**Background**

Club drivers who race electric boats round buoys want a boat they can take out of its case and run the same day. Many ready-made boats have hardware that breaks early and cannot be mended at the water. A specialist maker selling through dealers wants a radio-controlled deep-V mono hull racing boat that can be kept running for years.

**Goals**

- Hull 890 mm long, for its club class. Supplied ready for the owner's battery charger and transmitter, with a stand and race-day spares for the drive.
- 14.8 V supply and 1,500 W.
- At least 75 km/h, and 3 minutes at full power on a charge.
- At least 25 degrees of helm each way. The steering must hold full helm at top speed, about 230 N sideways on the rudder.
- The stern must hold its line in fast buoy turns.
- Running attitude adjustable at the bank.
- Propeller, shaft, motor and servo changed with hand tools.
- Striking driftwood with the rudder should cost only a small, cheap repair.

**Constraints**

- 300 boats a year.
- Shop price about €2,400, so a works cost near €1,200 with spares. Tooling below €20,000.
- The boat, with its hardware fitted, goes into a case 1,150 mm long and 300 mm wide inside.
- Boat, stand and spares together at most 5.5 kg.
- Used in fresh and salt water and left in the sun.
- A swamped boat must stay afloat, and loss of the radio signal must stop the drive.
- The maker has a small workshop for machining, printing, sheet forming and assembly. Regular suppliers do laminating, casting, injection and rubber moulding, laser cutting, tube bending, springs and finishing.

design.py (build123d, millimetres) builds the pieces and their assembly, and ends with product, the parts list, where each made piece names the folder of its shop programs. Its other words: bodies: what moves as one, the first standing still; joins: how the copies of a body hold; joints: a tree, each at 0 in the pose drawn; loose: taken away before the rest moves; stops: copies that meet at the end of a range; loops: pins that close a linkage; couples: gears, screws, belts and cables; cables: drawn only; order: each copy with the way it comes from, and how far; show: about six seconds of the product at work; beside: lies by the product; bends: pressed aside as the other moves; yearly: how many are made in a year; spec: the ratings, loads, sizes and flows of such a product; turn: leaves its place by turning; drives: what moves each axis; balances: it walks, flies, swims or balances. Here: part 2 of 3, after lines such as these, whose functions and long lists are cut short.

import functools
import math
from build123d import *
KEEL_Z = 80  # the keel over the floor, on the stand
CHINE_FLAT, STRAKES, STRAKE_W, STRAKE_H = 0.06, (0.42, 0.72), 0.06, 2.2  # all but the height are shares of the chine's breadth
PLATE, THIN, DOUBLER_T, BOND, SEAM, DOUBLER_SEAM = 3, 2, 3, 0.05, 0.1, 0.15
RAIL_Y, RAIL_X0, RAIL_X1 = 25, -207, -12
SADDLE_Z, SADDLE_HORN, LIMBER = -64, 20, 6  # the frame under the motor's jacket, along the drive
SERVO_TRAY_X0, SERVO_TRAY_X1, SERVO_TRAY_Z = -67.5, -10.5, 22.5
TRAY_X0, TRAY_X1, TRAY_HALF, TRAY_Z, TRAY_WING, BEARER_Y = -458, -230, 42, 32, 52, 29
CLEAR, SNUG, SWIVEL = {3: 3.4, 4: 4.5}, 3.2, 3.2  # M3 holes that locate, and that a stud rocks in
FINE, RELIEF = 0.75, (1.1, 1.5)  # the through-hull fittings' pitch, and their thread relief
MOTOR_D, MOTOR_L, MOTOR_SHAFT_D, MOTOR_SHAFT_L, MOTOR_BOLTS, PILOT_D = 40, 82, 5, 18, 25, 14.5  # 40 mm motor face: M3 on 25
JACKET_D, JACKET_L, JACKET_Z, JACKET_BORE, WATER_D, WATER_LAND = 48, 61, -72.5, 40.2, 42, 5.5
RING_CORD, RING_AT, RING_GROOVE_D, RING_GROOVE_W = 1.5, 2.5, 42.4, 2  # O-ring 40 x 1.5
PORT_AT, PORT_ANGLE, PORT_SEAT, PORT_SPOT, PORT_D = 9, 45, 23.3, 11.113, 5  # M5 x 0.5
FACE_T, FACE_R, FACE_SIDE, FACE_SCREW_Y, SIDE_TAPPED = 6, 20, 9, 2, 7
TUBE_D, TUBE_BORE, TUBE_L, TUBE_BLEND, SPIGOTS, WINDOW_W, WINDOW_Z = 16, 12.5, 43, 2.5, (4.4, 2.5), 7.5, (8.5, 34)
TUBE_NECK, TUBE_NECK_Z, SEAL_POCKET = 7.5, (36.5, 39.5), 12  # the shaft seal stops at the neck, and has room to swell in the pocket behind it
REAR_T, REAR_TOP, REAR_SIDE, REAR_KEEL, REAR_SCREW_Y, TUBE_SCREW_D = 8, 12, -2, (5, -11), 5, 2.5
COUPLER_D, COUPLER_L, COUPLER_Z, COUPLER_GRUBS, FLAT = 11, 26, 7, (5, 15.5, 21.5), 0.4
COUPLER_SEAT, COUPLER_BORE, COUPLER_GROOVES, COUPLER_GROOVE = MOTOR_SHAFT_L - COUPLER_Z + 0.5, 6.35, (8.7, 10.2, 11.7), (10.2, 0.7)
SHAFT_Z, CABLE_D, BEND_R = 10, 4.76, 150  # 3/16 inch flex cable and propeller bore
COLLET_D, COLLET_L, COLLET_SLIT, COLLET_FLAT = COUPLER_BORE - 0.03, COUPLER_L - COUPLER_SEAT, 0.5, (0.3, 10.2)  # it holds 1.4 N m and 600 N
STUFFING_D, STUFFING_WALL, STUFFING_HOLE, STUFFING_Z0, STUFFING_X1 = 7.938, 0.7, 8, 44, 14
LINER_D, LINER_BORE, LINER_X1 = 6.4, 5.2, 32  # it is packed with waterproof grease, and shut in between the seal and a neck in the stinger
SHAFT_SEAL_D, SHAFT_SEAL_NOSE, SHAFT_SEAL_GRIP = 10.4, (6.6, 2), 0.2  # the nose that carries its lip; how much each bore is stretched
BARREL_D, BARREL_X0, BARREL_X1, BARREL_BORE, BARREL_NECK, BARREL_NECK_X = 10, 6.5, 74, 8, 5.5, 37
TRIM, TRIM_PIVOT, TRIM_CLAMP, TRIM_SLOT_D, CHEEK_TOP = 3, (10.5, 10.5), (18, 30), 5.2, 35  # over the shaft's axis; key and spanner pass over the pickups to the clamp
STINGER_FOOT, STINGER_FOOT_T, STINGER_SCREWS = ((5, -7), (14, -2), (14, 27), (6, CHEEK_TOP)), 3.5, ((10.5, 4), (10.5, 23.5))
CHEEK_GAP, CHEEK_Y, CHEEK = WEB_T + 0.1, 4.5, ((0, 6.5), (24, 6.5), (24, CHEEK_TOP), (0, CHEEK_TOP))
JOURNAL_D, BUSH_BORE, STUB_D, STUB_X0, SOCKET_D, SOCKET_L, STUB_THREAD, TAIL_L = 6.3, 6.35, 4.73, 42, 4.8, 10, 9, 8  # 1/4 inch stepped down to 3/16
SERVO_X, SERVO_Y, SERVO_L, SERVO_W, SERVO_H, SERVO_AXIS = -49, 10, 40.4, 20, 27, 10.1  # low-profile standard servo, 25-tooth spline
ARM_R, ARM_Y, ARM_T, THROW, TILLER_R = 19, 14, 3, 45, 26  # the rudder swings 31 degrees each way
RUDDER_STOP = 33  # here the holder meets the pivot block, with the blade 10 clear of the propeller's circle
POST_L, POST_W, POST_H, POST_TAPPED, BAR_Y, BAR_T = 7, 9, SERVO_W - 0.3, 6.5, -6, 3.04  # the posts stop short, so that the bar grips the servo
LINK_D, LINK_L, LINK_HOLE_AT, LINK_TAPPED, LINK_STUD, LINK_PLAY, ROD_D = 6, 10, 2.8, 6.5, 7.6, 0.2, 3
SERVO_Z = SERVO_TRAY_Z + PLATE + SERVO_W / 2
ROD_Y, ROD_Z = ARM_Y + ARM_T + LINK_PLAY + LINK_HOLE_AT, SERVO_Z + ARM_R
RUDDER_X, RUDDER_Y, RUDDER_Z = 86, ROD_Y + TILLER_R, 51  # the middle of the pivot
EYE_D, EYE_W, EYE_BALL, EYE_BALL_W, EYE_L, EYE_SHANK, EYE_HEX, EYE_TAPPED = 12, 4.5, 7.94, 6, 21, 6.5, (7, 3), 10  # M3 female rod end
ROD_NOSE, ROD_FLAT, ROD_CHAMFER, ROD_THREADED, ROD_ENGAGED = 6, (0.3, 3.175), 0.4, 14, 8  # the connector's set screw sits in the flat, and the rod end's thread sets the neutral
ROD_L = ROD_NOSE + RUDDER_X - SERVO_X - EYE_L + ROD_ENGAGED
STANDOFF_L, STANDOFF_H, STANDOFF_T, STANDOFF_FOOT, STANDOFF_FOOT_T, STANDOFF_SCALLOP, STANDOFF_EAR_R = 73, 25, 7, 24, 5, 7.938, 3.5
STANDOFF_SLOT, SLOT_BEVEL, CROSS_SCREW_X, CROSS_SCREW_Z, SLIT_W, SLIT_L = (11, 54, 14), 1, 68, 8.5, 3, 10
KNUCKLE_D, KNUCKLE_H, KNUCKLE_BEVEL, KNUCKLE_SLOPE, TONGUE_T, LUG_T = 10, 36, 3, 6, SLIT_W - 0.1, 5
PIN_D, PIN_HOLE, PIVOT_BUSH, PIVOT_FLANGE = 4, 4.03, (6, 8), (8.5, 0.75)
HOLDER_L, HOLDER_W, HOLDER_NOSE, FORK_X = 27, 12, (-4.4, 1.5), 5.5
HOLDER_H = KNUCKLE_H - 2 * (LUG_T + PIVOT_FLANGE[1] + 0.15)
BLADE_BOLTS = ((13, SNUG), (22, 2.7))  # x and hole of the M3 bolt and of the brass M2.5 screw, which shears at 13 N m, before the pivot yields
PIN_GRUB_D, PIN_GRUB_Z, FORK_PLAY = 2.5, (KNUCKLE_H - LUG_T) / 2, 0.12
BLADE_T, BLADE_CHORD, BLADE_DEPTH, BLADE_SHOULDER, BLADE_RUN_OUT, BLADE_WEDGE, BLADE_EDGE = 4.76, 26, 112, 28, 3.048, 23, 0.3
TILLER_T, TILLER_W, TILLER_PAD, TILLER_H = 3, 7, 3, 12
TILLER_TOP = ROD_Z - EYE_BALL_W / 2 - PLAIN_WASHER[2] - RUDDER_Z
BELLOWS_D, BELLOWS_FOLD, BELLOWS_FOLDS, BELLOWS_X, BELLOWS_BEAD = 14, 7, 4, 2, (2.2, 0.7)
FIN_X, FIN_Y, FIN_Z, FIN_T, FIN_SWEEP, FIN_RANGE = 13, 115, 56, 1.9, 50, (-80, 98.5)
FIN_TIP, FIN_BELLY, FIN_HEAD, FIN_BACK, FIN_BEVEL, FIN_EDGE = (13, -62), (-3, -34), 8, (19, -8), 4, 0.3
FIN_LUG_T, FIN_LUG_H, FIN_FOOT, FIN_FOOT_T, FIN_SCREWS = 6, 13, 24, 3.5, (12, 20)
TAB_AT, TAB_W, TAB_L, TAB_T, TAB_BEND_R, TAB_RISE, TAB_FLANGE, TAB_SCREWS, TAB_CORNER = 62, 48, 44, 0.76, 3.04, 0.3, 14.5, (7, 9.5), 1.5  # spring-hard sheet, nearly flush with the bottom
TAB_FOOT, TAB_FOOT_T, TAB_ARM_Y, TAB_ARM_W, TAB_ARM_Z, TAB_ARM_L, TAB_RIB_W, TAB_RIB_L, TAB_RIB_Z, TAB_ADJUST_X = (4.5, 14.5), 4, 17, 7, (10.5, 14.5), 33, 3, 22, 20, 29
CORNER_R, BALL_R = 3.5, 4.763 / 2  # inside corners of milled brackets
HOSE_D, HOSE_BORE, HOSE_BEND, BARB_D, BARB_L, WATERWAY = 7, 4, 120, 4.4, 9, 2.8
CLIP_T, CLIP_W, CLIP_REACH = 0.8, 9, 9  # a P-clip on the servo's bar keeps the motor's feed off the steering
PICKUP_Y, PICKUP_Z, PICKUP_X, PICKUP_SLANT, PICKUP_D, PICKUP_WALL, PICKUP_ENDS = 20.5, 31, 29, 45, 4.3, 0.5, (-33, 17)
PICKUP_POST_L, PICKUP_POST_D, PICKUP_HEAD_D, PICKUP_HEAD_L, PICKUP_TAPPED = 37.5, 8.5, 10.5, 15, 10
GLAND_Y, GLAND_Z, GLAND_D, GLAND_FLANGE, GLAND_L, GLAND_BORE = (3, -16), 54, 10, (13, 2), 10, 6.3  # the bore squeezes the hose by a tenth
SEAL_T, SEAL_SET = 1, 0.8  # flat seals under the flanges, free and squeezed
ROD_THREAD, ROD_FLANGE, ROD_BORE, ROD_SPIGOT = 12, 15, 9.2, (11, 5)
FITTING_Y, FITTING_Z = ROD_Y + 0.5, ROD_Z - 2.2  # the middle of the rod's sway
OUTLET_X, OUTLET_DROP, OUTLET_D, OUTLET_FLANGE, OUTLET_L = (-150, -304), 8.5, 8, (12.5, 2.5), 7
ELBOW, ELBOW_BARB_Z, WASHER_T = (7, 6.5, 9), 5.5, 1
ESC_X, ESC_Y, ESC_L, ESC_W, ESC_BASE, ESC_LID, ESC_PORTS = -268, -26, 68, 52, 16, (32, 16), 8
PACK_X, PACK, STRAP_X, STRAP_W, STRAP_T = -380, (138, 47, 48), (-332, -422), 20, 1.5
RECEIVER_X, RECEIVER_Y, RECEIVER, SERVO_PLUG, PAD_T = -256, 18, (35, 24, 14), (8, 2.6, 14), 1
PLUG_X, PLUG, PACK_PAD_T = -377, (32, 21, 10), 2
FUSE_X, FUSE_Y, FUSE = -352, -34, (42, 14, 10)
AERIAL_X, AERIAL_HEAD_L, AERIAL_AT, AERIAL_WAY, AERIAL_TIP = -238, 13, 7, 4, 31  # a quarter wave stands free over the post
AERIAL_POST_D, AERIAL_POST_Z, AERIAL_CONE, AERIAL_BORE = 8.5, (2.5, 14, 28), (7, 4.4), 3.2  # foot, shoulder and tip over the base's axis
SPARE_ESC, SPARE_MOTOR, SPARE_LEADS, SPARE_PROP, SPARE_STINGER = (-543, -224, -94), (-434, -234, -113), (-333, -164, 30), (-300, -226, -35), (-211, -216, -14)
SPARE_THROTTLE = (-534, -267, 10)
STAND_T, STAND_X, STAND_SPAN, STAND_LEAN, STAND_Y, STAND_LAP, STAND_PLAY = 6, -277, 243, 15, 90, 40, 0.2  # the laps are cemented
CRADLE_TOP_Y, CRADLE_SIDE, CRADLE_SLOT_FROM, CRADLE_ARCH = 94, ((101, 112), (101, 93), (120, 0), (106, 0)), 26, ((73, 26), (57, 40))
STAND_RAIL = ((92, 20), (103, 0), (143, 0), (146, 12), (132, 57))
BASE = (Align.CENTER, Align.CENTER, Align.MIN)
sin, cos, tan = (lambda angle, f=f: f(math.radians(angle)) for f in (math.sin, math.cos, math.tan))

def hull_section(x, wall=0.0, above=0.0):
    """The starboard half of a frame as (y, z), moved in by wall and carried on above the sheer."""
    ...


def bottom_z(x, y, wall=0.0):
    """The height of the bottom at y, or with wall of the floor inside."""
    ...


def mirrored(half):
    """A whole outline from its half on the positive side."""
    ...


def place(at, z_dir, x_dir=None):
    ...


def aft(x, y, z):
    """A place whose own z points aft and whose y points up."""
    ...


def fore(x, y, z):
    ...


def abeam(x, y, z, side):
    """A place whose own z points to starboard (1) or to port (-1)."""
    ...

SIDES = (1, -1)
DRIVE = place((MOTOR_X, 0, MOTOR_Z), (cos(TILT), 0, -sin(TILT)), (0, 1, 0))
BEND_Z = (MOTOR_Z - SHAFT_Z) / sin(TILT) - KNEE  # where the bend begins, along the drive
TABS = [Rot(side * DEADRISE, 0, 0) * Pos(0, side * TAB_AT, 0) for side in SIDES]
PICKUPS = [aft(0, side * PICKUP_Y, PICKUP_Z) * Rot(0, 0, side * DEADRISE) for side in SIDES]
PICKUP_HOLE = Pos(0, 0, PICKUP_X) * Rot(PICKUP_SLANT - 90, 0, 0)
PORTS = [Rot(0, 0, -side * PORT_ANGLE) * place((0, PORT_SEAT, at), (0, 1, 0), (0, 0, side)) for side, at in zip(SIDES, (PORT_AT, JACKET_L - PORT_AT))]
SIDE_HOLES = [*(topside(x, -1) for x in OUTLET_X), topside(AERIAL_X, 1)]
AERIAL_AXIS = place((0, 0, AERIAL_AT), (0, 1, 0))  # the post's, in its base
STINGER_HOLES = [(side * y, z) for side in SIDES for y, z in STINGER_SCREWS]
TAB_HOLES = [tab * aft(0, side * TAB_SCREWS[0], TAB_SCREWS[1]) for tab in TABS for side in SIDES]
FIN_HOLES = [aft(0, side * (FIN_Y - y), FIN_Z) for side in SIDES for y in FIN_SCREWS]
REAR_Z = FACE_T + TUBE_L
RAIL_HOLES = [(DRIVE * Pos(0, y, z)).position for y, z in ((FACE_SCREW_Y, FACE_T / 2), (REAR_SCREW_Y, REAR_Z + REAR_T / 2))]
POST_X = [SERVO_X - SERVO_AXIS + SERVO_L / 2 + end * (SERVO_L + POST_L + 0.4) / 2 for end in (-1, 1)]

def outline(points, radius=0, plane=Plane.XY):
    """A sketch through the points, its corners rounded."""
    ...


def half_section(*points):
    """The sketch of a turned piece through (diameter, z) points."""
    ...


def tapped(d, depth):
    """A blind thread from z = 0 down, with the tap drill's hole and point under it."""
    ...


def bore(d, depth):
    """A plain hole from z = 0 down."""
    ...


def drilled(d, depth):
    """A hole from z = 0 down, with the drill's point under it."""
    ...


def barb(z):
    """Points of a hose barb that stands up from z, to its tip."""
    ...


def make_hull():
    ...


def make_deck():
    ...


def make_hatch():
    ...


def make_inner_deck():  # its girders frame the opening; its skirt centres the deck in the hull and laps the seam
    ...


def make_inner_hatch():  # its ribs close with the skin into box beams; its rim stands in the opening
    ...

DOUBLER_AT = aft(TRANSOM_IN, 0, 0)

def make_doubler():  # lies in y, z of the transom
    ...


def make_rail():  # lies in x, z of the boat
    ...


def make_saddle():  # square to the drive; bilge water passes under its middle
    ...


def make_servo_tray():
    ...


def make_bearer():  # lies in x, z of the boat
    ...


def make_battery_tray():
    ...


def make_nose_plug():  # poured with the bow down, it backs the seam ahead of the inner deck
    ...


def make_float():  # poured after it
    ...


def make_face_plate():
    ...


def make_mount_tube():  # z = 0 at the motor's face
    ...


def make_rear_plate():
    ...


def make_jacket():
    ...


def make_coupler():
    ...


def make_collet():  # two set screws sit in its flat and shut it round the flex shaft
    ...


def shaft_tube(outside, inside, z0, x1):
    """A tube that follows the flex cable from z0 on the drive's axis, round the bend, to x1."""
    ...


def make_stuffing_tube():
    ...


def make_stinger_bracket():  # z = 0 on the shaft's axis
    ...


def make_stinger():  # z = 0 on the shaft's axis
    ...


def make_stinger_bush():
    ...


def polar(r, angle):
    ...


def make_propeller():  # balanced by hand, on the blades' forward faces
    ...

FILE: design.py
def make_pivot_block():  # the pin's axis is z
    back, half = STANDOFF_L - RUDDER_X, KNUCKLE_D / 2
    upper = [(back - SLIT_L + 0.3, STANDOFF_H / 2), (back, STANDOFF_H / 2), (back + KNUCKLE_SLOPE, KNUCKLE_H / 2), (half, KNUCKLE_H / 2)]
    with BuildPart() as block:
        with BuildSketch(Plane.XZ) as side:
            add(outline([*upper, *((x, -z) for x, z in upper[::-1])]))
            fillet([v for v in side.vertices() if back - 0.1 < v.X < 0], CORNER_R)
        extrude(amount=half, both=True)
        chamfer(block.edges().filter_by(Axis.Z).group_by(Axis.X)[-1], KNUCKLE_BEVEL)
        with Locations(*((back, side * (TONGUE_T + KNUCKLE_D) / 2, 0) for side in SIDES)):
            Box(SLIT_L, KNUCKLE_D, KNUCKLE_H, align=(Align.MAX, Align.CENTER, Align.CENTER), mode=Mode.SUBTRACT)
        Box(KNUCKLE_D, KNUCKLE_D, KNUCKLE_H - 2 * LUG_T, mode=Mode.SUBTRACT)  # the wall between the lugs is the rudder's stop
        Hole(PIN_HOLE / 2)
        add(aft(half, 0, PIN_GRUB_Z) * bore(PIN_GRUB_D, half), mode=Mode.SUBTRACT)  # a set screw holds the pin
        with Locations(*(abeam(CROSS_SCREW_X - RUDDER_X, 0, up * CROSS_SCREW_Z, 1) for up in SIDES)):
            Hole(SNUG / 2)
    return block.part


def make_pivot_bush():
    seat, length = PIVOT_BUSH[0] - 0.04, PIVOT_BUSH[1]  # held by retaining compound, and greased
    with BuildPart() as bush:
        revolve(half_section((PIN_HOLE, -length), (seat - 0.6, -length), (seat, 0.3 - length), (seat, 0), (PIVOT_FLANGE[0], 0), PIVOT_FLANGE, (PIN_HOLE, PIVOT_FLANGE[1])), Axis.Z)
    return bush.part


def make_blade_holder():
    flank = HOLDER_W / 2
    stop = (flank * sin(RUDDER_STOP) - KNUCKLE_D / 2) / cos(RUDDER_STOP)  # the corner that meets the block's wall
    half = [HOLDER_NOSE, (stop, flank), (HOLDER_L, flank)]
    with BuildPart() as holder:
        with BuildSketch():
            add(outline([*half, *((x, -y) for x, y in half[::-1])]))
            Circle(PIVOT_BUSH[0] / 2, mode=Mode.SUBTRACT)
            with Locations((FORK_X, 0)):
                Rectangle(HOLDER_L, BLADE_T + FORK_PLAY, align=(Align.MIN, Align.CENTER), mode=Mode.SUBTRACT)
        extrude(amount=HOLDER_H / 2, both=True)
        for x, d in BLADE_BOLTS:
            with Locations(abeam(x, 0, 0, 1)):
                Hole(d / 2)
    return holder.part


def make_tiller():
    flank = -HOLDER_W / 2
    with BuildPart() as tiller:
        with BuildSketch(), Locations((0, flank)):
            Rectangle(HOLDER_L, TILLER_PAD, align=(Align.MIN, Align.MAX))
        extrude(amount=TILLER_H / 2, both=True)
        with BuildSketch(Plane.XY.offset(TILLER_TOP)) as arm:
            Polygon((0, flank), (0, flank - TILLER_PAD), (-TILLER_W / 2, -TILLER_R), (TILLER_W / 2, -TILLER_R), (TILLER_W + 2, flank - TILLER_PAD), (TILLER_W + 2, flank), align=None)
            with Locations((0, -TILLER_R)):
                Circle(TILLER_W / 2)
                Circle(SNUG / 2, mode=Mode.SUBTRACT)
        extrude(amount=-TILLER_T)
        for x, d in BLADE_BOLTS:
            with Locations(abeam(x, 0, 0, 1)):
                Hole(d / 2)
    return tiller.part


BLADE_X, BLADE_FORE = FORK_X + 0.5, 12  # the front of its head, behind the pin, and the step forward from there
BLADE_LEAD, BLADE_STEP_Z = BLADE_X - BLADE_FORE, -KNUCKLE_H / 2 - CORNER_R  # the leading edge, which starts below the pivot block, so that the servo can keep up full helm
# Its head is cut back, so that it kicks up about the front bolt when the brass screw shears.
BLADE_OUTLINE = [(BLADE_BOLTS[0][0] + 6.5, HOLDER_H / 2), (BLADE_X, 2), (BLADE_X, BLADE_STEP_Z), (BLADE_LEAD, BLADE_STEP_Z), (BLADE_LEAD, -BLADE_DEPTH), (BLADE_LEAD + BLADE_CHORD, -BLADE_DEPTH),
                 (BLADE_LEAD + BLADE_CHORD, -BLADE_SHOULDER), (BLADE_X + BLADE_CHORD, BLADE_FORE - BLADE_SHOULDER), (BLADE_X + BLADE_CHORD, HOLDER_H / 2 - 4), (BLADE_X + BLADE_CHORD - 4, HOLDER_H / 2)]
WEDGE_ANGLE = math.degrees(math.atan((BLADE_T - BLADE_EDGE) / 2 / BLADE_WEDGE))


def make_rudder_blade():  # lies in x, z of the boat
    with BuildPart() as blade:
        with BuildSketch() as profile:
            add(outline(BLADE_OUTLINE))
            fillet([v for v in profile.vertices() if 1 - BLADE_DEPTH < v.Y < 0 < v.X], CORNER_R)
            for x, d in BLADE_BOLTS:
                with Locations((x, 0)):
                    Circle(d / 2, mode=Mode.SUBTRACT)
        extrude(amount=BLADE_T / 2, both=True)
        for side in SIDES:  # the wedge, which runs out in a round under the head
            with BuildSketch(Plane((BLADE_LEAD, 0, side * BLADE_EDGE / 2), (0, side, 0), (cos(WEDGE_ANGLE), 0, side * sin(WEDGE_ANGLE)))):
                with Locations((-side * (BLADE_SHOULDER - BLADE_RUN_OUT + BLADE_DEPTH / 2), BLADE_T)):
                    RectangleRounded(BLADE_DEPTH, 2 * BLADE_T, BLADE_RUN_OUT)
            extrude(amount=BLADE_CHORD, both=True, mode=Mode.SUBTRACT)
    return blade.part


def make_servo_post():
    with BuildPart() as post:
        with BuildSketch():
            RectangleRounded(POST_L, POST_W, 1)
        extrude(amount=POST_H)
        with Locations(Pos(0, 0, POST_H), Rot(180, 0, 0)):
            add(tapped(3, POST_TAPPED), mode=Mode.SUBTRACT)
    return post.part


def make_servo_bar():  # its screws bow it onto the posts; drawn flat
    with BuildPart() as bar:
        with BuildSketch():
            RectangleRounded(POST_X[1] - POST_X[0] + POST_W, POST_W, 3)
            with GridLocations(POST_X[1] - POST_X[0], 0, 2, 1):
                Circle(CLEAR[3] / 2, mode=Mode.SUBTRACT)
        extrude(amount=BAR_T)
    return bar.part


def make_rod_connector():
    with BuildPart() as link:  # its stud swivels, with a little play, in the servo's arm
        revolve(half_section((0, -LINK_STUD), (2.3, -LINK_STUD), (3, 0.35 - LINK_STUD), (3, 0), (LINK_D, 0), (LINK_D, LINK_L - 0.4), (LINK_D - 0.8, LINK_L), (0, LINK_L)), Axis.Z)
        add(Pos(0, 0, LINK_L) * tapped(3, LINK_TAPPED), mode=Mode.SUBTRACT)
        with Locations(aft(0, 0, LINK_HOLE_AT)):
            Hole((ROD_D + 0.1) / 2)
    return link.part


def make_pushrod():  # hard-drawn wire; at the servo's stall it sees 380 MPa and 45% of its buckling load
    with BuildPart() as rod:
        Cylinder(ROD_D / 2, ROD_L, align=BASE)
        chamfer(rod.edges().filter_by(GeomType.CIRCLE), ROD_CHAMFER)
        with Locations((ROD_D / 2, 0, ROD_NOSE)):
            Box(2 * ROD_FLAT[0], ROD_D, ROD_FLAT[1], mode=Mode.SUBTRACT)
    return rod.part


def through_hull(inside, d, length):
    """Points of a fitting's threaded neck and its relief, from its inner end out to the skin."""
    return [(inside, -length), (d - 1, -length), (d, 0.5 - length), (d, -RELIEF[1]), (d - RELIEF[0], -RELIEF[1]), (d - RELIEF[0], 0)]


def make_rod_fitting():
    with BuildPart() as fitting:
        revolve(half_section(*through_hull(ROD_BORE, ROD_THREAD, GLAND_L), (ROD_FLANGE, 0), (ROD_FLANGE, BELLOWS_X), (ROD_SPIGOT[0], BELLOWS_X),
                             (ROD_SPIGOT[0], BELLOWS_X + ROD_SPIGOT[1] - 0.4), (ROD_SPIGOT[0] - 0.8, BELLOWS_X + ROD_SPIGOT[1]), (ROD_BORE, BELLOWS_X + ROD_SPIGOT[1])), Axis.Z)
    return fitting.part


# ======== Turn fins and trim tabs

def make_fin_bracket():  # y = 0 on the face that the fin is clamped to
    with BuildPart() as bracket:
        with BuildSketch() as plan:
            Polygon((0, 0), (0, -FIN_FOOT), (FIN_FOOT_T, -FIN_FOOT), (FIN_FOOT_T, -FIN_LUG_T), (FIN_X, -FIN_LUG_T), (FIN_X, 0), align=None)
            fillet(plan.vertices().sort_by_distance((FIN_FOOT_T, -FIN_LUG_T, 0))[0], BALL_R)
        extrude(amount=FIN_LUG_H / 2, both=True)
        with Locations(abeam(FIN_X, 0, 0, -1)):
            Cylinder(FIN_LUG_H / 2, FIN_LUG_T, align=BASE)
            Hole(4 / 2)
        with Locations(*(aft(0, -y, 0) for y in FIN_SCREWS)):
            Hole(CLEAR[3] / 2)
    return bracket.part


FIN_EDGE_ARC = Edge.make_three_point_arc((-FIN_HEAD, 0), FIN_BELLY, FIN_TIP)  # the leading edge
FIN_BEVEL_FROM = -FIN_HEAD - 4  # it is sharp from here down


def make_turn_fin():  # hangs down from its pivot, x aft
    centre, r = FIN_EDGE_ARC.arc_center, FIN_EDGE_ARC.radius
    with BuildPart() as fin:
        with BuildSketch():
            with BuildLine():
                add(FIN_EDGE_ARC)
                head = TangentArc((-FIN_HEAD, 0), (FIN_HEAD / 4, FIN_HEAD), tangent=-(FIN_EDGE_ARC % 0))
                TangentArc(head @ 1, FIN_BACK, tangent=head % 1)
                Polyline(FIN_BACK, (FIN_TIP[0] + 1.5, FIN_TIP[1]), FIN_TIP)
            make_face()
            Circle(4.3 / 2, mode=Mode.SUBTRACT)
        extrude(amount=FIN_T / 2, both=True)
        start = math.degrees(math.asin((centre.Y - FIN_BEVEL_FROM) / r))
        for side in SIDES:
            lean = (FIN_T - FIN_EDGE) / 2 / FIN_BEVEL
            bevel = outline([(r + 1, side * (FIN_EDGE / 2 - lean)), (r - FIN_BEVEL - 1, side * (FIN_T / 2 + lean)), (r + 1, side * FIN_T)], plane=Plane(centre, polar(-1, start) + (0,), polar(-1, start - 90) + (0,)))
            revolve(bevel, Axis(centre, (0, 0, 1)), 60, mode=Mode.SUBTRACT)
    return fin.part


def make_trim_tab():  # z = 0 in the plane of the bottom
    with BuildPart() as tab:
        with BuildSketch(Plane.XZ) as side:
            Polygon((0, TAB_RISE), (TAB_L, TAB_RISE), (TAB_L, TAB_RISE + TAB_T), (TAB_T, TAB_RISE + TAB_T), (TAB_T, TAB_FLANGE), (0, TAB_FLANGE), align=None)
            fillet(side.vertices().sort_by_distance((0, TAB_RISE, 0))[0], TAB_BEND_R + TAB_T)
            fillet(side.vertices().sort_by_distance((TAB_T, TAB_RISE + TAB_T, 0))[0], TAB_BEND_R)
        extrude(amount=TAB_W / 2, both=True)
        fillet(tab.edges().filter_by(Axis.Z).group_by(Axis.X)[-1], TAB_CORNER)
        with Locations(*(aft(0, side * TAB_SCREWS[0], TAB_SCREWS[1]) for side in SIDES)):
            Hole(CLEAR[3] / 2)
    return tab.part


def make_tab_bracket():  # x = 0 on the tab's flange
    half, inner = TAB_ARM_Y + TAB_ARM_W / 2, TAB_ARM_Y - TAB_ARM_W / 2
    with BuildPart() as bracket:
        with Locations((0, 0, TAB_FOOT[0])):
            Box(TAB_FOOT_T, 2 * half, TAB_FOOT[1] - TAB_FOOT[0], align=(Align.MIN, Align.CENTER, Align.MIN))
        with BuildSketch(Plane.XY.offset(TAB_ARM_Z[0])) as arms:
            Rectangle(TAB_ARM_L, 2 * half, align=(Align.MIN, Align.CENTER))
            with Locations((TAB_FOOT_T + TAB_ARM_L, 0)):
                RectangleRounded(2 * TAB_ARM_L, 2 * inner, CORNER_R, mode=Mode.SUBTRACT)
            fillet(arms.vertices().group_by(Axis.X)[-1], 2)
        extrude(amount=TAB_ARM_Z[1] - TAB_ARM_Z[0])
        for side in SIDES:
            extrude(outline([(0, TAB_ARM_Z[1]), (TAB_RIB_L, TAB_ARM_Z[1]), (TAB_FOOT_T, TAB_RIB_Z), (0, TAB_RIB_Z)], plane=Plane.XZ.offset(side * (half - TAB_RIB_W / 2))), TAB_RIB_W / 2, both=True)
        with Locations(*((TAB_ADJUST_X, side * TAB_ARM_Y) for side in SIDES)):
            Hole(3 / 2)
        with Locations(*(aft(0, side * TAB_SCREWS[0], TAB_SCREWS[1]) for side in SIDES)):
            Hole(CLEAR[3] / 2)
    return bracket.part


def cone_washer(d, outside, high):
    """A turned washer that sinks a button head; z = 0 on its seat."""
    well, floor = 1.9 * d + 0.3, high / 2
    with BuildPart() as washer:
        revolve(half_section((d + 0.2, 0), (outside, 0), (outside, 0.6), (well + 1, high), (well, high), (well, floor), (d + 0.2, floor)), Axis.Z)
    return washer.part


CONE_WASHER, FIN_WASHER = (3, 9, 3), (4, 14, 4)  # screw, outside, height


def make_cone_washer():
    return cone_washer(*CONE_WASHER)


def make_fin_washer():
    return cone_washer(*FIN_WASHER)


# ======== Cooling

def make_pickup_post():
    neck = PICKUP_POST_L - PICKUP_HEAD_L
    with BuildPart() as post:
        revolve(half_section((0, 0), (PICKUP_POST_D, 0), (PICKUP_POST_D, neck - 0.75), (PICKUP_HEAD_D, neck), (PICKUP_HEAD_D, PICKUP_POST_L - 0.5), (PICKUP_HEAD_D - 1, PICKUP_POST_L), (0, PICKUP_POST_L)), Axis.Z)
        add(Rot(180, 0, 0) * tapped(4, PICKUP_TAPPED), mode=Mode.SUBTRACT)
        add(aft(PICKUP_HEAD_D, 0, PICKUP_X) * bore(3, PICKUP_HEAD_D), mode=Mode.SUBTRACT)
        with Locations(PICKUP_HOLE):
            Hole((PICKUP_D + 0.1) / 2)
    return post.part


def make_pickup_tube():
    with BuildPart() as tube:  # its mitred mouth faces forward, just under the bottom
        with BuildSketch(Plane.XY.offset(PICKUP_ENDS[1])):
            Circle(PICKUP_D / 2)
            Circle(PICKUP_D / 2 - PICKUP_WALL, mode=Mode.SUBTRACT)
        extrude(amount=PICKUP_ENDS[0] - PICKUP_ENDS[1] - PICKUP_D)
        split(bisect_by=Plane((0, 0, PICKUP_ENDS[0]), z_dir=(0, -cos(PICKUP_SLANT), sin(PICKUP_SLANT))))
    return tube.part


def make_hose_gland():
    with BuildPart() as gland:
        revolve(half_section(*through_hull(GLAND_BORE, GLAND_D, GLAND_L), (GLAND_FLANGE[0], 0), (GLAND_FLANGE[0], 0.6), (HOSE_D + 2, GLAND_FLANGE[1]), (GLAND_BORE + 1.2, GLAND_FLANGE[1]), (GLAND_BORE, GLAND_FLANGE[1] - 0.6)), Axis.Z)
    return gland.part


def make_outlet():
    with BuildPart() as outlet:
        neck = [(d, -z) for d, z in barb(OUTLET_L)[::-1]] + through_hull(HOSE_BORE, OUTLET_D, OUTLET_L)[1:]
        revolve(half_section((WATERWAY, -OUTLET_L - BARB_L), *neck, (OUTLET_FLANGE[0], 0), (OUTLET_FLANGE[0], 0.6), (6.5, OUTLET_FLANGE[1]), (5, OUTLET_FLANGE[1]), (WATERWAY, OUTLET_FLANGE[1] - 1.1)), Axis.Z)
    return outlet.part


# ======== Aerial

def make_aerial_base():
    head, post = OUTLET_FLANGE[0], AERIAL_POST_D
    with BuildPart() as base:  # the lead is potted in it with silicone, which is not drawn
        revolve(half_section(*through_hull(0, OUTLET_D, OUTLET_L), (head, 0), (head, AERIAL_HEAD_L - 1), (head - 2, AERIAL_HEAD_L), (0, AERIAL_HEAD_L)), Axis.Z)
        add(Pos(0, 0, -OUTLET_L) * Rot(180, 0, 0) * drilled(AERIAL_WAY, OUTLET_L + AERIAL_AT + 1), mode=Mode.SUBTRACT)
        add(AERIAL_AXIS * Pos(0, 0, head / 2) * drilled(post, head / 2 - AERIAL_POST_Z[0]), mode=Mode.SUBTRACT)
    return base.part


def make_aerial_post():
    (foot, shoulder, tip), seat = AERIAL_POST_Z, AERIAL_POST_D - 0.06
    with BuildPart() as post:
        revolve(half_section((AERIAL_BORE, foot), (seat, foot), (seat, shoulder - 1), (AERIAL_CONE[0], shoulder), (AERIAL_CONE[1], tip), (AERIAL_BORE, tip)), Axis.Z)
    return post.part


# ======== Stand

CRADLES = [place((STAND_X + end * STAND_SPAN / 2, 0, 0), (end * cos(STAND_LEAN), 0, sin(STAND_LEAN)), (0, end, 0)) for end in SIDES]


def cradle(at):
    """The upper edge of its notch follows the bottom."""
    def seat(k):
        height = KEEL_Z
        for _ in range(3):
            x = (at * Pos(0, height, STAND_T)).position.X
            y, z = [*hull_section(x)[:-3], (CRADLE_TOP_Y, bottom_z(x, CRADLE_TOP_Y))][k]
            height = (KEEL_Z + z - STAND_T * sin(STAND_LEAN)) / cos(STAND_LEAN)
        return y, height

    outer, inner = (STAND_Y + side * (STAND_T + STAND_PLAY) / 2 for side in SIDES)
    slot = [(outer, CRADLE_SLOT_FROM), (outer, STAND_LAP), (inner, STAND_LAP), (inner, CRADLE_SLOT_FROM)]
    with BuildPart() as plate:
        extrude(outline(mirrored([*map(seat, range(3 * len(STRAKES) + 2)), *CRADLE_SIDE, *slot, *CRADLE_ARCH])), STAND_T, dir=(0, 0, 1))
    return plate.part


def make_aft_cradle():
    return cradle(CRADLES[0])


def make_fore_cradle():
    return cradle(CRADLES[1])


def make_stand_rail():
    lap = (CRADLES[0] * Pos(0, STAND_LAP, STAND_T / 2)).position
    with BuildPart() as rail:
        with BuildSketch():
            add(outline(mirrored(STAND_RAIL), 4))
            with Locations(*(Pos(end * (lap.X - STAND_X), lap.Z) * Rot(0, 0, end * STAND_LEAN) for end in SIDES)):
                Rectangle(STAND_T + STAND_PLAY, STAND_LAP, align=(Align.CENTER, Align.MIN), mode=Mode.SUBTRACT)
        extrude(amount=STAND_T)
    return rail.part


# ======== Bought parts

def screw(d, length, head=(), key=0, deep=0):
    """A screw with the (diameter, z) points of its head and a hexagon socket."""
    with BuildPart() as part:
        revolve(half_section((0, -length), (0.77 * d, -length), (d, 0.12 * d - length), *head, (0, head[-1][1])), Axis.Z)
        with BuildSketch(Plane.XY.offset(head[-1][1])):
            RegularPolygon(key / 2, 6, major_radius=False)
        extrude(amount=-deep, mode=Mode.SUBTRACT)
    return part.part


@functools.cache
def cap_screw(d, length):  # ISO 4762
    head = 1.5 * d + 1
    return screw(d, length, [(d, 0), (head, 0), (head, 0.9 * d), (0.9 * head, d)], {2: 1.5, 2.5: 2, 3: 2.5, 4: 3}[d], 0.55 * d)


@functools.cache
def button_screw(d, length):  # ISO 7380
    return screw(d, length, [(d, 0), (1.9 * d, 0), (1.9 * d, 0.08 * d), (1.7 * d, 0.24 * d), (1.3 * d, 0.44 * d), (0.85 * d, 0.55 * d)], {3: 2, 4: 2.5}[d], 0.35 * d)


@functools.cache
def countersunk_screw(d, length):  # ISO 10642
    return screw(d, length, [(d, -0.62 * d), (2.24 * d, 0)], 2, 1.3)


@functools.cache
def grub_screw(d, length):  # ISO 4026
    return screw(d, length, [(d, 0)], d / 2, 0.39 * length)


@functools.cache
def nut(d, flats, high, collar=0):
    with BuildPart() as part:
        top = [(0.95 * flats, high), (0.95 * flats, high + collar / 2), (0.8 * flats, high + collar)] if collar else []
        revolve(half_section((d, 0), (flats, 0), (1.2 * flats, 0.4), (1.2 * flats, high - 0.4), (flats, high), *top, (d, high + collar)), Axis.Z)
        with BuildSketch():
            RegularPolygon(flats / 2 + 0.001, 6, major_radius=False)
        extrude(amount=high + collar, mode=Mode.INTERSECT)
    return part.part


@functools.cache
def ring(inside, outside, high):
    with BuildPart() as part:
        Cylinder(outside / 2, high, align=BASE)
        Hole(inside / 2)
    return part.part


def flat_seal(inside, outside):
    """At its free thickness, under a flange at z = 0."""
    with BuildPart() as seal, Locations((0, 0, -SEAL_SET / 2)):
        Cylinder(outside / 2, SEAL_T)
        Hole(inside / 2)
    return seal.part


def make_o_ring():
    with BuildPart() as o_ring:
        Torus((MOTOR_D + RING_CORD) / 2, RING_CORD / 2)
    return o_ring.part


def make_pin():  # ISO 8734
    with BuildPart() as pin:
        Cylinder(PIN_D / 2, KNUCKLE_H - 1, align=BASE)
        chamfer(pin.edges().filter_by(GeomType.CIRCLE), 0.4)
    return pin.part


def make_shaft_seal():  # z = 0 at the motor's face; it is shut in between the mount tube's neck and the rear plate, and its lip runs in grease on the flex shaft
    tube, lip, (nose, reach) = STUFFING_D - SHAFT_SEAL_GRIP, CABLE_D - SHAFT_SEAL_GRIP, SHAFT_SEAL_NOSE
    shoulder, back = TUBE_NECK_Z[1], REAR_Z + SPIGOTS[1]
    with BuildPart() as seal:
        revolve(half_section((lip, shoulder - reach), (nose, shoulder - reach), (nose, shoulder), (SHAFT_SEAL_D - 1, shoulder), (SHAFT_SEAL_D, shoulder + 1), (SHAFT_SEAL_D, back),
                             (tube, back), (tube, STUFFING_Z0), (LINER_BORE, STUFFING_Z0), (LINER_BORE, shoulder), (lip, shoulder - reach + 0.6)), Axis.Z)
    return seal.part


MOTOR_CAP, MAGNET_D, BOLT_DEPTH = 8, 19, 6
MOTOR_LEADS = [polar(13, angle) for angle in (150, 180, 210)]
MOTOR_HOLES = [polar(MOTOR_BOLTS / 2, angle) for angle in range(0, 360, 60)]


def make_motor():
    with BuildPart() as motor:  # can, wound stator and both end caps with their ball bearings
        seam = lambda z: [(MOTOR_D, z + 0.15), (MOTOR_D - 0.4, z), (MOTOR_D, z - 0.15)]
        revolve(half_section((MOTOR_SHAFT_D + 0.04, 1.5), (PILOT_D - 0.1, 1.5), (PILOT_D - 0.1, 0), (MOTOR_D - 2, 0), (MOTOR_D, -1), *seam(-2), *seam(2 - MOTOR_L), (MOTOR_D, 1 - MOTOR_L), (MOTOR_D - 2, -MOTOR_L),
                             (0, -MOTOR_L), (0, 1.5 - MOTOR_L), (MOTOR_SHAFT_D + 0.04, 1.5 - MOTOR_L), (MOTOR_SHAFT_D + 0.04, MOTOR_CAP - MOTOR_L), (MAGNET_D + 1, MOTOR_CAP - MOTOR_L), (MAGNET_D + 1, -MOTOR_CAP), (MOTOR_SHAFT_D + 0.04, -MOTOR_CAP)), Axis.Z)
        with Locations(*MOTOR_HOLES):
            add(bore(3, BOLT_DEPTH), mode=Mode.SUBTRACT)
        heads = [place((*polar(MOTOR_D / 2, angle), z), (*polar(1, angle), 0)) for angle in range(0, 360, 60) for z in (-MOTOR_CAP + 1, MOTOR_CAP - 2 - MOTOR_L)]
        with Locations(*(Rot(0, 0, 30) * head for head in heads)):  # the end caps' sunk screws
            Cylinder(2, 1, mode=Mode.SUBTRACT)
            Box(2.2, 0.6, 2.4, mode=Mode.SUBTRACT)
            Box(0.6, 2.2, 2.4, mode=Mode.SUBTRACT)
    return motor.part

def make_motor_rotor():
    shaft, ends = MOTOR_SHAFT_D - 0.02, (MOTOR_CAP + 0.1 - MOTOR_L, -MOTOR_CAP - 0.1)
    with BuildPart() as rotor:
        revolve(half_section((0, 2 - MOTOR_L), (shaft, 2 - MOTOR_L), (shaft, ends[0]), (MAGNET_D, ends[0]), (MAGNET_D, ends[1]), (shaft, ends[1]), (shaft, MOTOR_SHAFT_L - 0.4), (shaft - 0.8, MOTOR_SHAFT_L), (0, MOTOR_SHAFT_L)), Axis.Z)
        with Locations((0, MOTOR_SHAFT_D / 2, MOTOR_SHAFT_L)):
            Box(shaft, 2 * FLAT, 28, mode=Mode.SUBTRACT)
    return rotor.part


def make_elbow():
    with BuildPart() as elbow:  # z = 0 on its shoulder; the barb points along x
        Box(*ELBOW, align=BASE)
        add(bore(PORT_D, 3.2))
        with Locations(aft(ELBOW[0] / 2, 0, ELBOW_BARB_Z)):
            add(revolve(half_section((0, 0), *barb(0), (0, BARB_L)), Axis.Z, mode=Mode.PRIVATE))
        add(aft(ELBOW[0] / 2 + BARB_L, 0, ELBOW_BARB_Z) * bore(WATERWAY, BARB_L + ELBOW[0] / 2), mode=Mode.SUBTRACT)
        add(Pos(0, 0, ELBOW_BARB_Z + 1.7) * bore(WATERWAY + 0.2, 12), mode=Mode.SUBTRACT)
    return elbow.part


SPLINE_D, SPLINE_TOP, SERVO_LEAD = 5.9, 5.5, aft(SERVO_AXIS + 2.8, 3, 4 - SERVO_H)


def make_servo():  # z along the spline, 0 on the case's top; the long end lies to -x
    middle = SERVO_AXIS - SERVO_L / 2
    with BuildPart() as servo:
        with BuildSketch(), Locations((middle, 0)):
            RectangleRounded(SERVO_L, SERVO_W, 1.5)
        extrude(amount=-SERVO_H)
        with BuildSketch(Plane.XY.offset(-9)), Locations((middle, 0)):  # ears
            RectangleRounded(54, SERVO_W - 1, 1.5)
            with GridLocations(49, 10, 2, 2):
                Circle(2, mode=Mode.SUBTRACT)
            with GridLocations(53, 10, 2, 2):  # the holes are open to the ends
                Rectangle(4, 2.6, mode=Mode.SUBTRACT)
        extrude(amount=2.5)
        for z in (-10.5, 4.5 - SERVO_H):  # the case's seams
            with BuildSketch(Plane.XY.offset(z)), Locations((middle, 0)):
                Rectangle(SERVO_L + 1, SERVO_W + 1)
                RectangleRounded(SERVO_L - 0.4, SERVO_W - 0.4, 1.3, mode=Mode.SUBTRACT)
            extrude(amount=0.3, mode=Mode.SUBTRACT)
        with Locations(Pos(middle, 0, 2 - SERVO_H) * Rot(180, 0, 0)), GridLocations(SERVO_L - 4.6, SERVO_W - 4.6, 2, 2):  # its four screws, in notches
            Box(4.8, 4.8, 2, align=BASE, mode=Mode.SUBTRACT)
            Cylinder(1.7, 1.4, align=BASE)
            add(Pos(0, 0, 1.4) * bore(1.5, 1), mode=Mode.SUBTRACT)
        with Locations(SERVO_LEAD):  # the lead's grommet
            Box(5, 3.5, 3, align=(Align.CENTER, Align.CENTER, Align.MAX))
        Cylinder(6.5, 1.5, align=BASE)
        add(Pos(0, 0, 1.5) * bore(SPLINE_D + 0.06, 5), mode=Mode.SUBTRACT)
        add(Pos(0, 0, -3.5) * bore(12.2, 3.2), mode=Mode.SUBTRACT)  # room of the last gear
    return servo.part


def make_servo_output():
    with BuildPart() as output:
        revolve(half_section((0, -6.6), (12, -6.6), (12, -3.6), (SPLINE_D, -3.6), (SPLINE_D, SPLINE_TOP), (3, SPLINE_TOP), (3, 0), (0, 0)), Axis.Z)
        with Locations((0, 0, SPLINE_TOP)), PolarLocations(SPLINE_D / 2, 25):
            Box(0.6, 0.3, 7, mode=Mode.SUBTRACT)
    return output.part


def make_servo_arm():
    low, top = ARM_Y - SERVO_Y, ARM_Y - SERVO_Y + ARM_T
    with BuildPart() as arm:
        with BuildSketch(Plane.XY.offset(low)):
            Circle(5.5)
            Polygon((5.4, 1), (3.5, ARM_R), (-3.5, ARM_R), (-5.4, 1), align=None)
            with Locations((0, ARM_R)):
                Circle(3.5)
                Circle(SWIVEL / 2, mode=Mode.SUBTRACT)
            with Locations((0, ARM_R / 2 + 0.5)):
                SlotOverall(8, 3.5, rotation=90, mode=Mode.SUBTRACT)
        extrude(amount=ARM_T)
        add(Pos(0, 0, low) * bore(11, 2))
        Hole(3.2 / 2)
        add(Pos(0, 0, SPLINE_TOP) * bore(SPLINE_D, 5), mode=Mode.SUBTRACT)
        with Locations((0, 0, SPLINE_TOP)), PolarLocations(SPLINE_D / 2, 25):
            Box(0.5, 0.26, 3.3, align=(Align.CENTER, Align.CENTER, Align.MAX))
    return arm.part


def make_rod_end():  # the ball's centre is the origin; its bore lies along y
    with BuildPart() as body:
        Cylinder(EYE_D / 2, EYE_W, rotation=(90, 0, 0))
        fillet(body.edges().filter_by(GeomType.CIRCLE), 0.7)
        with Locations((0, 0, -EYE_L)):
            Cylinder(EYE_SHANK / 2, EYE_L - 5, align=BASE)
        with BuildSketch(Plane.XY.offset(-EYE_L)):
            RegularPolygon(EYE_HEX[0] / 2, 6, major_radius=False)
        extrude(amount=EYE_HEX[1])
        add(over(-EYE_L) * bore(3, EYE_TAPPED), mode=Mode.SUBTRACT)
        Sphere(EYE_BALL / 2 + 0.03, mode=Mode.SUBTRACT)
    return body.part


def make_rod_end_ball():
    with BuildPart() as ball:
        Sphere(EYE_BALL / 2)
        Box(EYE_BALL, EYE_BALL, EYE_BALL_W, mode=Mode.INTERSECT)
        Hole(3 / 2)
    return ball.part


def make_bellows():
    cuff, skin = ROD_SPIGOT[1], 0.6
    folds = [(d, cuff + BELLOWS_FOLD * (k + at)) for k in range(BELLOWS_FOLDS) for d, at in ((BELLOWS_D, 0.4), (BELLOWS_D, 0.6), (9 - 4.2 * (k == BELLOWS_FOLDS - 1), 1))]
    tip = folds[-1][1] + 6
    with BuildPart() as bellows:
        revolve(half_section((ROD_SPIGOT[0] - 0.2, 0), (ROD_SPIGOT[0] + 1.6, 0), (ROD_SPIGOT[0] + 1.6, cuff), *folds, (4.8, tip), (ROD_D - 0.3, tip), (ROD_D - 0.3, folds[-1][1] - skin),
                             *((d - 3 * skin, z) for d, z in folds[-2::-1]), (ROD_SPIGOT[0] - 0.2, cuff + 0.3)), Axis.Z)
        with Locations((0, 0, tip - BELLOWS_BEAD[1] - 0.1)):
            Torus(*BELLOWS_BEAD)
    return bellows.part


def cable_tie(d):
    with BuildPart() as tie:
        add(ring(d, d + 1.8, 2.5))
        with Locations((0, d / 2 + 2, 1.25)):
            Box(4.5, 3.4, 4)
    return tie.part


def make_hose_clip():  # z = 0 under its foot, on the screw's axis; the hose runs along x
    centre = (CLIP_REACH, HOSE_D / 2 + CLIP_T)
    with BuildPart() as clip:
        with BuildSketch(Plane.YZ):
            with Locations((-CLIP_W / 2, 0)):
                Rectangle(CLIP_REACH + CLIP_W / 2, 2 * CLIP_T, align=(Align.MIN, Align.MIN))
            with Locations(centre):
                Circle(centre[1] - 0.1)
                Circle(HOSE_D / 2 - 0.1, mode=Mode.SUBTRACT)
        extrude(amount=CLIP_W / 2, both=True)
        Hole(CLEAR[3] / 2)
    return clip.part


def hose(*points):
    """A hose along a run of points, each corner bent as widely as its legs allow."""
    points = [Vector(p) for p in points]
    legs = [b - a for a, b in zip(points, points[1:])]
    turns = [0, *(tan(a.get_angle(b) / 2) for a, b in zip(legs, legs[1:])), 0]
    room = [(leg.length - 1) / max(a + b, 0.001) for leg, a, b in zip(legs, turns, turns[1:])]
    with BuildPart() as part:
        with BuildLine() as path:
            at = points[0]
            for k in (k for k, turn in enumerate(turns) if turn > 0.001):
                reach = turns[k] * min(*room[k - 1:k + 1], HOSE_BEND)
                straight = Line(at, points[k] - legs[k - 1].normalized() * reach)
                at = TangentArc(straight @ 1, points[k] + legs[k].normalized() * reach, tangent=legs[k - 1]) @ 1
            Line(at, points[-1])
        with BuildSketch(Plane(points[0], z_dir=legs[0])):
            Circle(HOSE_D / 2)
            Circle(HOSE_BORE / 2, mode=Mode.SUBTRACT)
        sweep(path=path.wire())
    return part.part


ESC_CAPS, ESC_SOCKETS = [(8 - ESC_L / 2, y) for y in (-14, 0, 14)], [(ESC_L / 2 - 9, y) for y in (-16, 0, 16)]
LID_FLANGE, LID_SCREWS = (39, 3), [(end * 19, side * 22) for end in SIDES for side in SIDES]
LID_PORTS = [place((end * ESC_PORTS, -ESC_W / 2, 6), (0, -1, 0), (end, 0, 0)) for end in SIDES]


def make_controller():
    with BuildPart() as case:  # potted power and logic boards
        with BuildSketch():
            RectangleRounded(ESC_L, ESC_W - 2, 3)
        extrude(amount=ESC_BASE)
        with Locations(*((x, y, ESC_BASE) for x, y in ESC_CAPS)):
            Hole(12.5 / 2, 4)
        with Locations(*((x, y, ESC_BASE) for x, y in ESC_SOCKETS)):
            Hole(8 / 2, 8)
    return case.part


def make_controller_lid():
    with BuildPart() as lid:  # finned, with a water passage down one side and back
        Box(ESC_LID[0], ESC_W, ESC_LID[1], align=BASE)
        with BuildSketch():
            Rectangle(LID_FLANGE[0], ESC_W - 4)
            with Locations(*LID_SCREWS):
                Circle(3)
                Circle(1.1, mode=Mode.SUBTRACT)
        extrude(amount=LID_FLANGE[1])
        with Locations(*((side * x, 0, ESC_LID[1]) for side in SIDES for x in (6.5, 9.7, 12.9))):
            Box(1.8, ESC_W, 8, mode=Mode.SUBTRACT)
        with Locations(*LID_PORTS):
            add(bore(PORT_D, ESC_W - 3), mode=Mode.SUBTRACT)
        add(aft(ESC_PORTS, ESC_W / 2 - 7, 6) * bore(PORT_D - 1, 2 * ESC_PORTS), mode=Mode.SUBTRACT)
    return lid.part


def make_capacitor():
    with BuildPart() as can:
        revolve(half_section((0, -4), (12.5, -4), (12.5, 15), (11, 16), (10, 16), (10, 15.7), (0, 15.7)), Axis.Z)
    return can.part


def make_bullet_plug():
    with BuildPart() as plug:  # 5.5 bullet in its sleeve
        revolve(half_section((0, -7), (4.5, -7), (5.5, -6), (5.5, 0), (8, 0), (8, 9), (6.5, 12), (0, 12)), Axis.Z)
    return plug.part


def rounded_box(size, radius):
    with BuildPart() as box:
        Box(*size, align=BASE)
        fillet(box.edges().filter_by(Axis.X), radius)
    return box.part


def make_strap():
    w, h = PACK[1], PACK[2] + PACK_PAD_T + THIN
    with BuildPart() as strap:  # z = 0 under the tray
        with BuildSketch(Plane.YZ), Locations((0, h / 2)):
            RectangleRounded(w + 2 * STRAP_T, h + 2 * STRAP_T, STRAP_T + 0.5)
            RectangleRounded(w, h, 0.5, mode=Mode.SUBTRACT)
        extrude(amount=STRAP_W / 2, both=True)
        with Locations((0, w / 2 - 6, h + STRAP_T)):
            Box(STRAP_W + 5, 9, 2.5, align=BASE)  # buckle
    return strap.part


RECEIVER_SOCKETS = [Pos(RECEIVER[0] / 2 - 7, y, RECEIVER[2] - 8) for y in (5, 0, -5)]  # steering, throttle, spare


def make_receiver():
    with BuildPart() as receiver:
        add(rounded_box(RECEIVER, 1.5))
        with Locations(*RECEIVER_SOCKETS):
            Box(SERVO_PLUG[0] - 0.04, SERVO_PLUG[1] - 0.04, SERVO_PLUG[2], align=BASE, mode=Mode.SUBTRACT)
    return receiver.part


def make_pack_plug():  # plug and socket, mated, as one piece
    with BuildPart() as plug:  # keyed by two bevelled corners
        Box(*PLUG, align=BASE)
        chamfer(plug.edges().filter_by(Axis.X).group_by(Axis.Y)[0], 3)
        with Locations((0, 0, PLUG[2])):
            Box(0.6, PLUG[1], 1, mode=Mode.SUBTRACT)
    return plug.part


def make_flex_cable():  # its straight front end, in the collet; the bend runs on as a cable
    with BuildPart() as cable, Locations((0, 0, MOTOR_SHAFT_L + 1)):  # soldered solid as far as the seal's lip
        Cylinder(CABLE_D / 2, BEND_Z - MOTOR_SHAFT_L - 1, align=BASE)
    return cable.part


def make_cable_tail():
    with BuildPart() as tail, Locations((0, 0, -TAIL_L)):  # the same flex shaft's rear end, hard-soldered into the stub shaft
        Cylinder(CABLE_D / 2, TAIL_L + SOCKET_L - 0.3, align=BASE)
    return tail.part


def block(*size):
    with BuildPart() as part:
        Box(*size, align=BASE)
    return part.part


# ======== Where the pieces go

def up(z):
    return Pos(0, 0, z)


def over(z):
    """A place at z that looks the other way."""
    return Pos(0, 0, z) * Rot(180, 0, 0)


def lying(x, y, heading, z=0):
    return Pos(x, y, z) * Rot(0, 0, heading)


BOAT = up(KEEL_Z)
MOUNT, SHAFT, STANDOFF, PIVOT = BOAT * DRIVE, BOAT * up(SHAFT_Z), BOAT * Pos(0, RUDDER_Y, RUDDER_Z), BOAT * Pos(RUDDER_X, RUDDER_Y, RUDDER_Z)
TRAY_TOP = BOAT * up(TRAY_Z + THIN)
MOTORS = [MOUNT, lying(*SPARE_MOTOR, JACKET_D / 2) * aft(0, 0, 0) * Rot(0, 0, -65)]
JACKETS = [at * up(JACKET_Z) for at in MOTORS]
CONTROLLERS = [TRAY_TOP * Pos(ESC_X, ESC_Y, PAD_T), lying(*SPARE_ESC)]
LIDS = [at * up(ESC_BASE) * Rot(0, 0, turn) for at, turn in zip(CONTROLLERS, (0, 180))]  # a lid fits either way round
SEATS = [at * port for k in (0, 1) for at, ports in ((JACKETS[k], PORTS), (LIDS[k], LID_PORTS)) for port in ports]
BARBS = [seat * up(WASHER_T) * aft(ELBOW[0] / 2, 0, ELBOW_BARB_Z) for seat in SEATS[:4]]
STINGERS = [SHAFT, lying(*SPARE_STINGER, 0.1 - STINGER_FOOT[0][1]) * Rot(0, 1.6, 0)]
TRIM_SCREWS = [at * abeam(x, -CHEEK_Y, z, -1) for at in STINGERS for x, z in (TRIM_PIVOT, TRIM_CLAMP)]
RAIL_SCREWS = [BOAT * abeam(p.X, side * (RAIL_Y + PLATE), p.Z, side) for side in SIDES for p in RAIL_HOLES]
POSTS = [BOAT * Pos(x, BAR_Y, SERVO_TRAY_Z + PLATE) for x in POST_X]
CLIP = POSTS[0] * up(SERVO_W + BAR_T)
BAR_SCREWS = [POSTS[1] * up(SERVO_W + BAR_T), CLIP * up(2 * CLIP_T)]
SERVO = BOAT * place((SERVO_X, SERVO_Y, SERVO_Z), (0, 1, 0), (-1, 0, 0))
LINK, BALL, EYE = BOAT * abeam(SERVO_X, ROD_Y - LINK_HOLE_AT, ROD_Z, 1), BOAT * Pos(RUDDER_X, ROD_Y, ROD_Z), BOAT * aft(RUDDER_X, ROD_Y, ROD_Z)
ROD_FITTING = BOAT * aft(SEAL_SET, FITTING_Y, FITTING_Z)
CUFF = (ROD_FITTING * up(BELLOWS_X + ROD_SPIGOT[1] / 2)).position
BELLOWS = place(CUFF, (BELLOWS_FOLDS * BELLOWS_FOLD + ROD_SPIGOT[1], ROD_Y - FITTING_Y, ROD_Z - FITTING_Z)) * up(0.4 - ROD_SPIGOT[1] / 2)  # its tip follows the rod
GLANDS = [BOAT * aft(SEAL_SET, y, GLAND_Z) for y in GLAND_Y]
SIDE_FITTINGS = [BOAT * at * up(SEAL_SET) for at in SIDE_HOLES]
*OUTLETS, AERIAL = SIDE_FITTINGS
SCOOPS = [BOAT * post * PICKUP_HOLE for post in PICKUPS]
FIN_PIVOTS = [BOAT * abeam(FIN_X, side * (FIN_Y + FIN_T), FIN_Z, side) for side in SIDES]
TAB_ADJUSTERS = [BOAT * tab * Pos(TAB_T + TAB_ADJUST_X, side * TAB_ARM_Y, 0) for tab in TABS for side in SIDES]
THROUGH_TRANSOM = [*(SHAFT * aft(0, y, z) for y, z in STINGER_HOLES), *(BOAT * hole for hole in TAB_HOLES + FIN_HOLES)]
SPARE_FOOT = [STINGERS[1] * aft(0, y, z) for y, z in STINGER_HOLES]
CROSS_SCREWS = [STANDOFF * abeam(CROSS_SCREW_X, STANDOFF_T / 2, side * CROSS_SCREW_Z, 1) for side in SIDES]
BLADE_SCREWS = [PIVOT * abeam(x, -HOLDER_W / 2 - TILLER_PAD, 0, -1) for x, _ in BLADE_BOLTS]
PLUGS = [CONTROLLERS[0] * Pos(x, y, ESC_BASE + 2) for x, y in ESC_SOCKETS]
SPARE_PLUGS = [lying(*SPARE_LEADS, 4) * fore(0, 9 * k, 0) for k in (-1, 0, 1)]
SPARE_SERVO_PLUG = lying(*SPARE_THROTTLE, SERVO_PLUG[1] / 2) * aft(0, 0, 0)
RECEIVER_AT = TRAY_TOP * Pos(RECEIVER_X, RECEIVER_Y, PAD_T)
BATTERY, FUSE_AT = TRAY_TOP * Pos(PACK_X, 0, PACK_PAD_T), TRAY_TOP * Pos(FUSE_X, FUSE_Y, PAD_T)
PACK_PLUG = BATTERY * Pos(PLUG_X - PACK_X, 0, PACK[2])
TIES = [*(at * up(2.5) for at in BARBS), *(at * over(-OUTLET_L - 2) for at in OUTLETS), *(at * up(PICKUP_ENDS[1] - 5) for at in SCOOPS)]


def run(at, *heights):
    return [(at * up(z)).position for z in heights]


def aboard(*points):
    return [(x, y, z + KEEL_Z) for x, y, z in points]


def feed_hose(k, rise, loop, enter, inside, arrive):
    """From a pickup, in a loop to port and through its gland, to the barb of what it cools; no bend is tighter than three diameters."""
    top = PICKUP_ENDS[1]
    return hose(*run(SCOOPS[k], top - 7, top - 1, top + rise), *aboard(*loop), *run(GLANDS[k], enter, 1, -GLAND_L + 1), *inside, *run(BARBS[2 * k], arrive, BARB_L, 0.3))


def drain_hose(k, leave, dip, arrive):
    """On from the other barb, under the deck's girder, to an outlet."""
    return hose(*run(BARBS[2 * k + 1], 0.3, BARB_L, leave), *aboard(dip), *run(OUTLETS[k], -OUTLET_L - BARB_L - arrive, -OUTLET_L - BARB_L, -OUTLET_L - 0.3))


def make_motor_feed():  # straight over the servo, inboard of its arm and through the clip; it turns out to the jacket only ahead of the pushrod
    clipped = run(CLIP * fore(0, CLIP_REACH, HOSE_D / 2 + CLIP_T), -CLIP_W - 2, CLIP_W / 2, 16)
    return feed_hose(0, 12, [(73, -5, 41), (74, -45, 81), (27, -41, 41)], 23, [*run(GLANDS[0], -20), *clipped], 75)


def make_controller_feed():
    return feed_hose(1, 14, [(85, -37, 51), (39, -76, 54)], 17, [*run(GLANDS[1], -28), *aboard((-90, -54, 45), (-185, -58.5, 45))], 28)


def make_motor_drain():
    return drain_hose(0, 51, (-161, -76, 52), 12)


def make_controller_drain():
    return drain_hose(1, 34, (-310, -85, 68), 10)


if __name__ == "__main__":
    motor, rotor, jacket, elbow, o_ring, propeller = make_motor(), make_motor_rotor(), make_jacket(), make_elbow(), make_o_ring(), make_propeller()
    stinger, stinger_bracket, stinger_bush, rail, bearer, stand_rail = make_stinger(), make_stinger_bracket(), make_stinger_bush(), make_rail(), make_bearer(), make_stand_rail()
    controller, lid, capacitor, bullet, strap = make_controller(), make_controller_lid(), make_capacitor(), make_bullet_plug(), make_strap()
    post, pivot_bush, washer, fin_washer = make_servo_post(), make_pivot_bush(), make_cone_washer(), make_fin_washer()
    fin, fin_bracket, tab, tab_bracket = make_turn_fin(), make_fin_bracket(), make_trim_tab(), make_tab_bracket()
    pickup_post, pickup_tube, gland, outlet = make_pickup_post(), make_pickup_tube(), make_hose_gland(), make_outlet()
    lock_nut, tie = nut(3, 5.5, 2.4, 1.6), cable_tie(HOSE_D - 0.4)
    spare_propeller = lying(*SPARE_PROP) * Rot(0, 55, 0) * Rot(0, 0, 50)
    assembly = Compound(children=[
        BOAT * make_hull(),  # Hull-1
        BOAT * make_deck(),  # Deck-1
        BOAT * make_hatch(),  # Hatch-1
        BOAT * DOUBLER_AT * make_doubler(),  # Doubler-1
        BOAT * make_inner_deck(),  # Inner deck-1
        BOAT * make_inner_hatch(),  # Inner hatch-1
        BOAT * make_nose_plug(),  # Nose plug-1
        BOAT * make_float(),  # Float-1
        *[BOAT * abeam(0, y, 0, -1) * rail for y in (RAIL_Y + PLATE, -RAIL_Y)],  # Rail
        *[BOAT * abeam(0, y, 0, -1) * bearer for y in (BEARER_Y + PLATE, -BEARER_Y)],  # Bearer
        MOUNT * up(SADDLE_Z) * make_saddle(),  # Saddle-1
        BOAT * up(SERVO_TRAY_Z) * make_servo_tray(),  # Servo tray-1
        BOAT * up(TRAY_Z) * make_battery_tray(),  # Battery tray-1

        MOUNT * make_face_plate(),  # Face plate-1
        MOUNT * make_mount_tube(),  # Mount tube-1
        MOUNT * up(REAR_Z) * make_rear_plate(),  # Rear plate-1
        *[at * washer for at in RAIL_SCREWS + BAR_SCREWS],  # Cone washer
        *[at * up(CONE_WASHER[2] / 2) * button_screw(3, 10) for at in RAIL_SCREWS + BAR_SCREWS[:1]],  # Washer screw
        BAR_SCREWS[1] * up(CONE_WASHER[2] / 2) * button_screw(3, 12),  # Clip screw-1
        *[at * motor for at in MOTORS],  # Motor
        *[at * rotor for at in MOTORS],  # Motor rotor
        *[MOUNT * Pos(side * MOTOR_BOLTS / 2, 0, FACE_T) * button_screw(3, 10) for side in SIDES],  # Motor screw
        *[at * jacket for at in JACKETS],  # Jacket
        *[at * up(z) * o_ring for at in JACKETS for z in (RING_AT, JACKET_L - RING_AT)],  # O-ring
        *[at * ring(5.3, 10, WASHER_T) for at in SEATS],  # Elbow washer
        *[at * up(WASHER_T) * elbow for at in SEATS],  # Elbow
        MOUNT * up(COUPLER_Z) * make_coupler(),  # Coupler-1
        MOUNT * place((0, MOTOR_SHAFT_D / 2 - FLAT + 3, COUPLER_Z + COUPLER_GRUBS[0]), (0, 1, 0)) * grub_screw(4, 3),  # Coupler grub-1
        MOUNT * up(COUPLER_Z + COUPLER_SEAT) * make_collet(),  # Collet-1
        *[MOUNT * place((0, COLLET_D / 2 - COLLET_FLAT[0] + 2.5, COUPLER_Z + z), (0, 1, 0)) * grub_screw(4, 2.5) for z in COUPLER_GRUBS[1:]],  # Collet grub
        MOUNT * make_flex_cable(),  # Flex cable-1
        BOAT * make_stuffing_tube(),  # Stuffing tube-1
        MOUNT * place((0, STUFFING_D / 2 + 10, REAR_Z + (REAR_T + SPIGOTS[1]) / 2), (0, 1, 0)) * cap_screw(TUBE_SCREW_D, 10),  # Tube grub-1
        BOAT * shaft_tube(LINER_D, LINER_BORE, STUFFING_Z0, LINER_X1),  # Liner-1
        MOUNT * make_shaft_seal(),  # Shaft seal-1

        STINGERS[0] * stinger_bracket,  # Stinger bracket-1
        STINGERS[0] * stinger,  # Stinger-1
        STINGERS[1] * stinger_bracket,  # Red stinger bracket-1
        STINGERS[1] * stinger,  # Red stinger-1
        *[at * aft(BARREL_X1, 0, 0) * stinger_bush for at in STINGERS],  # Stinger bush
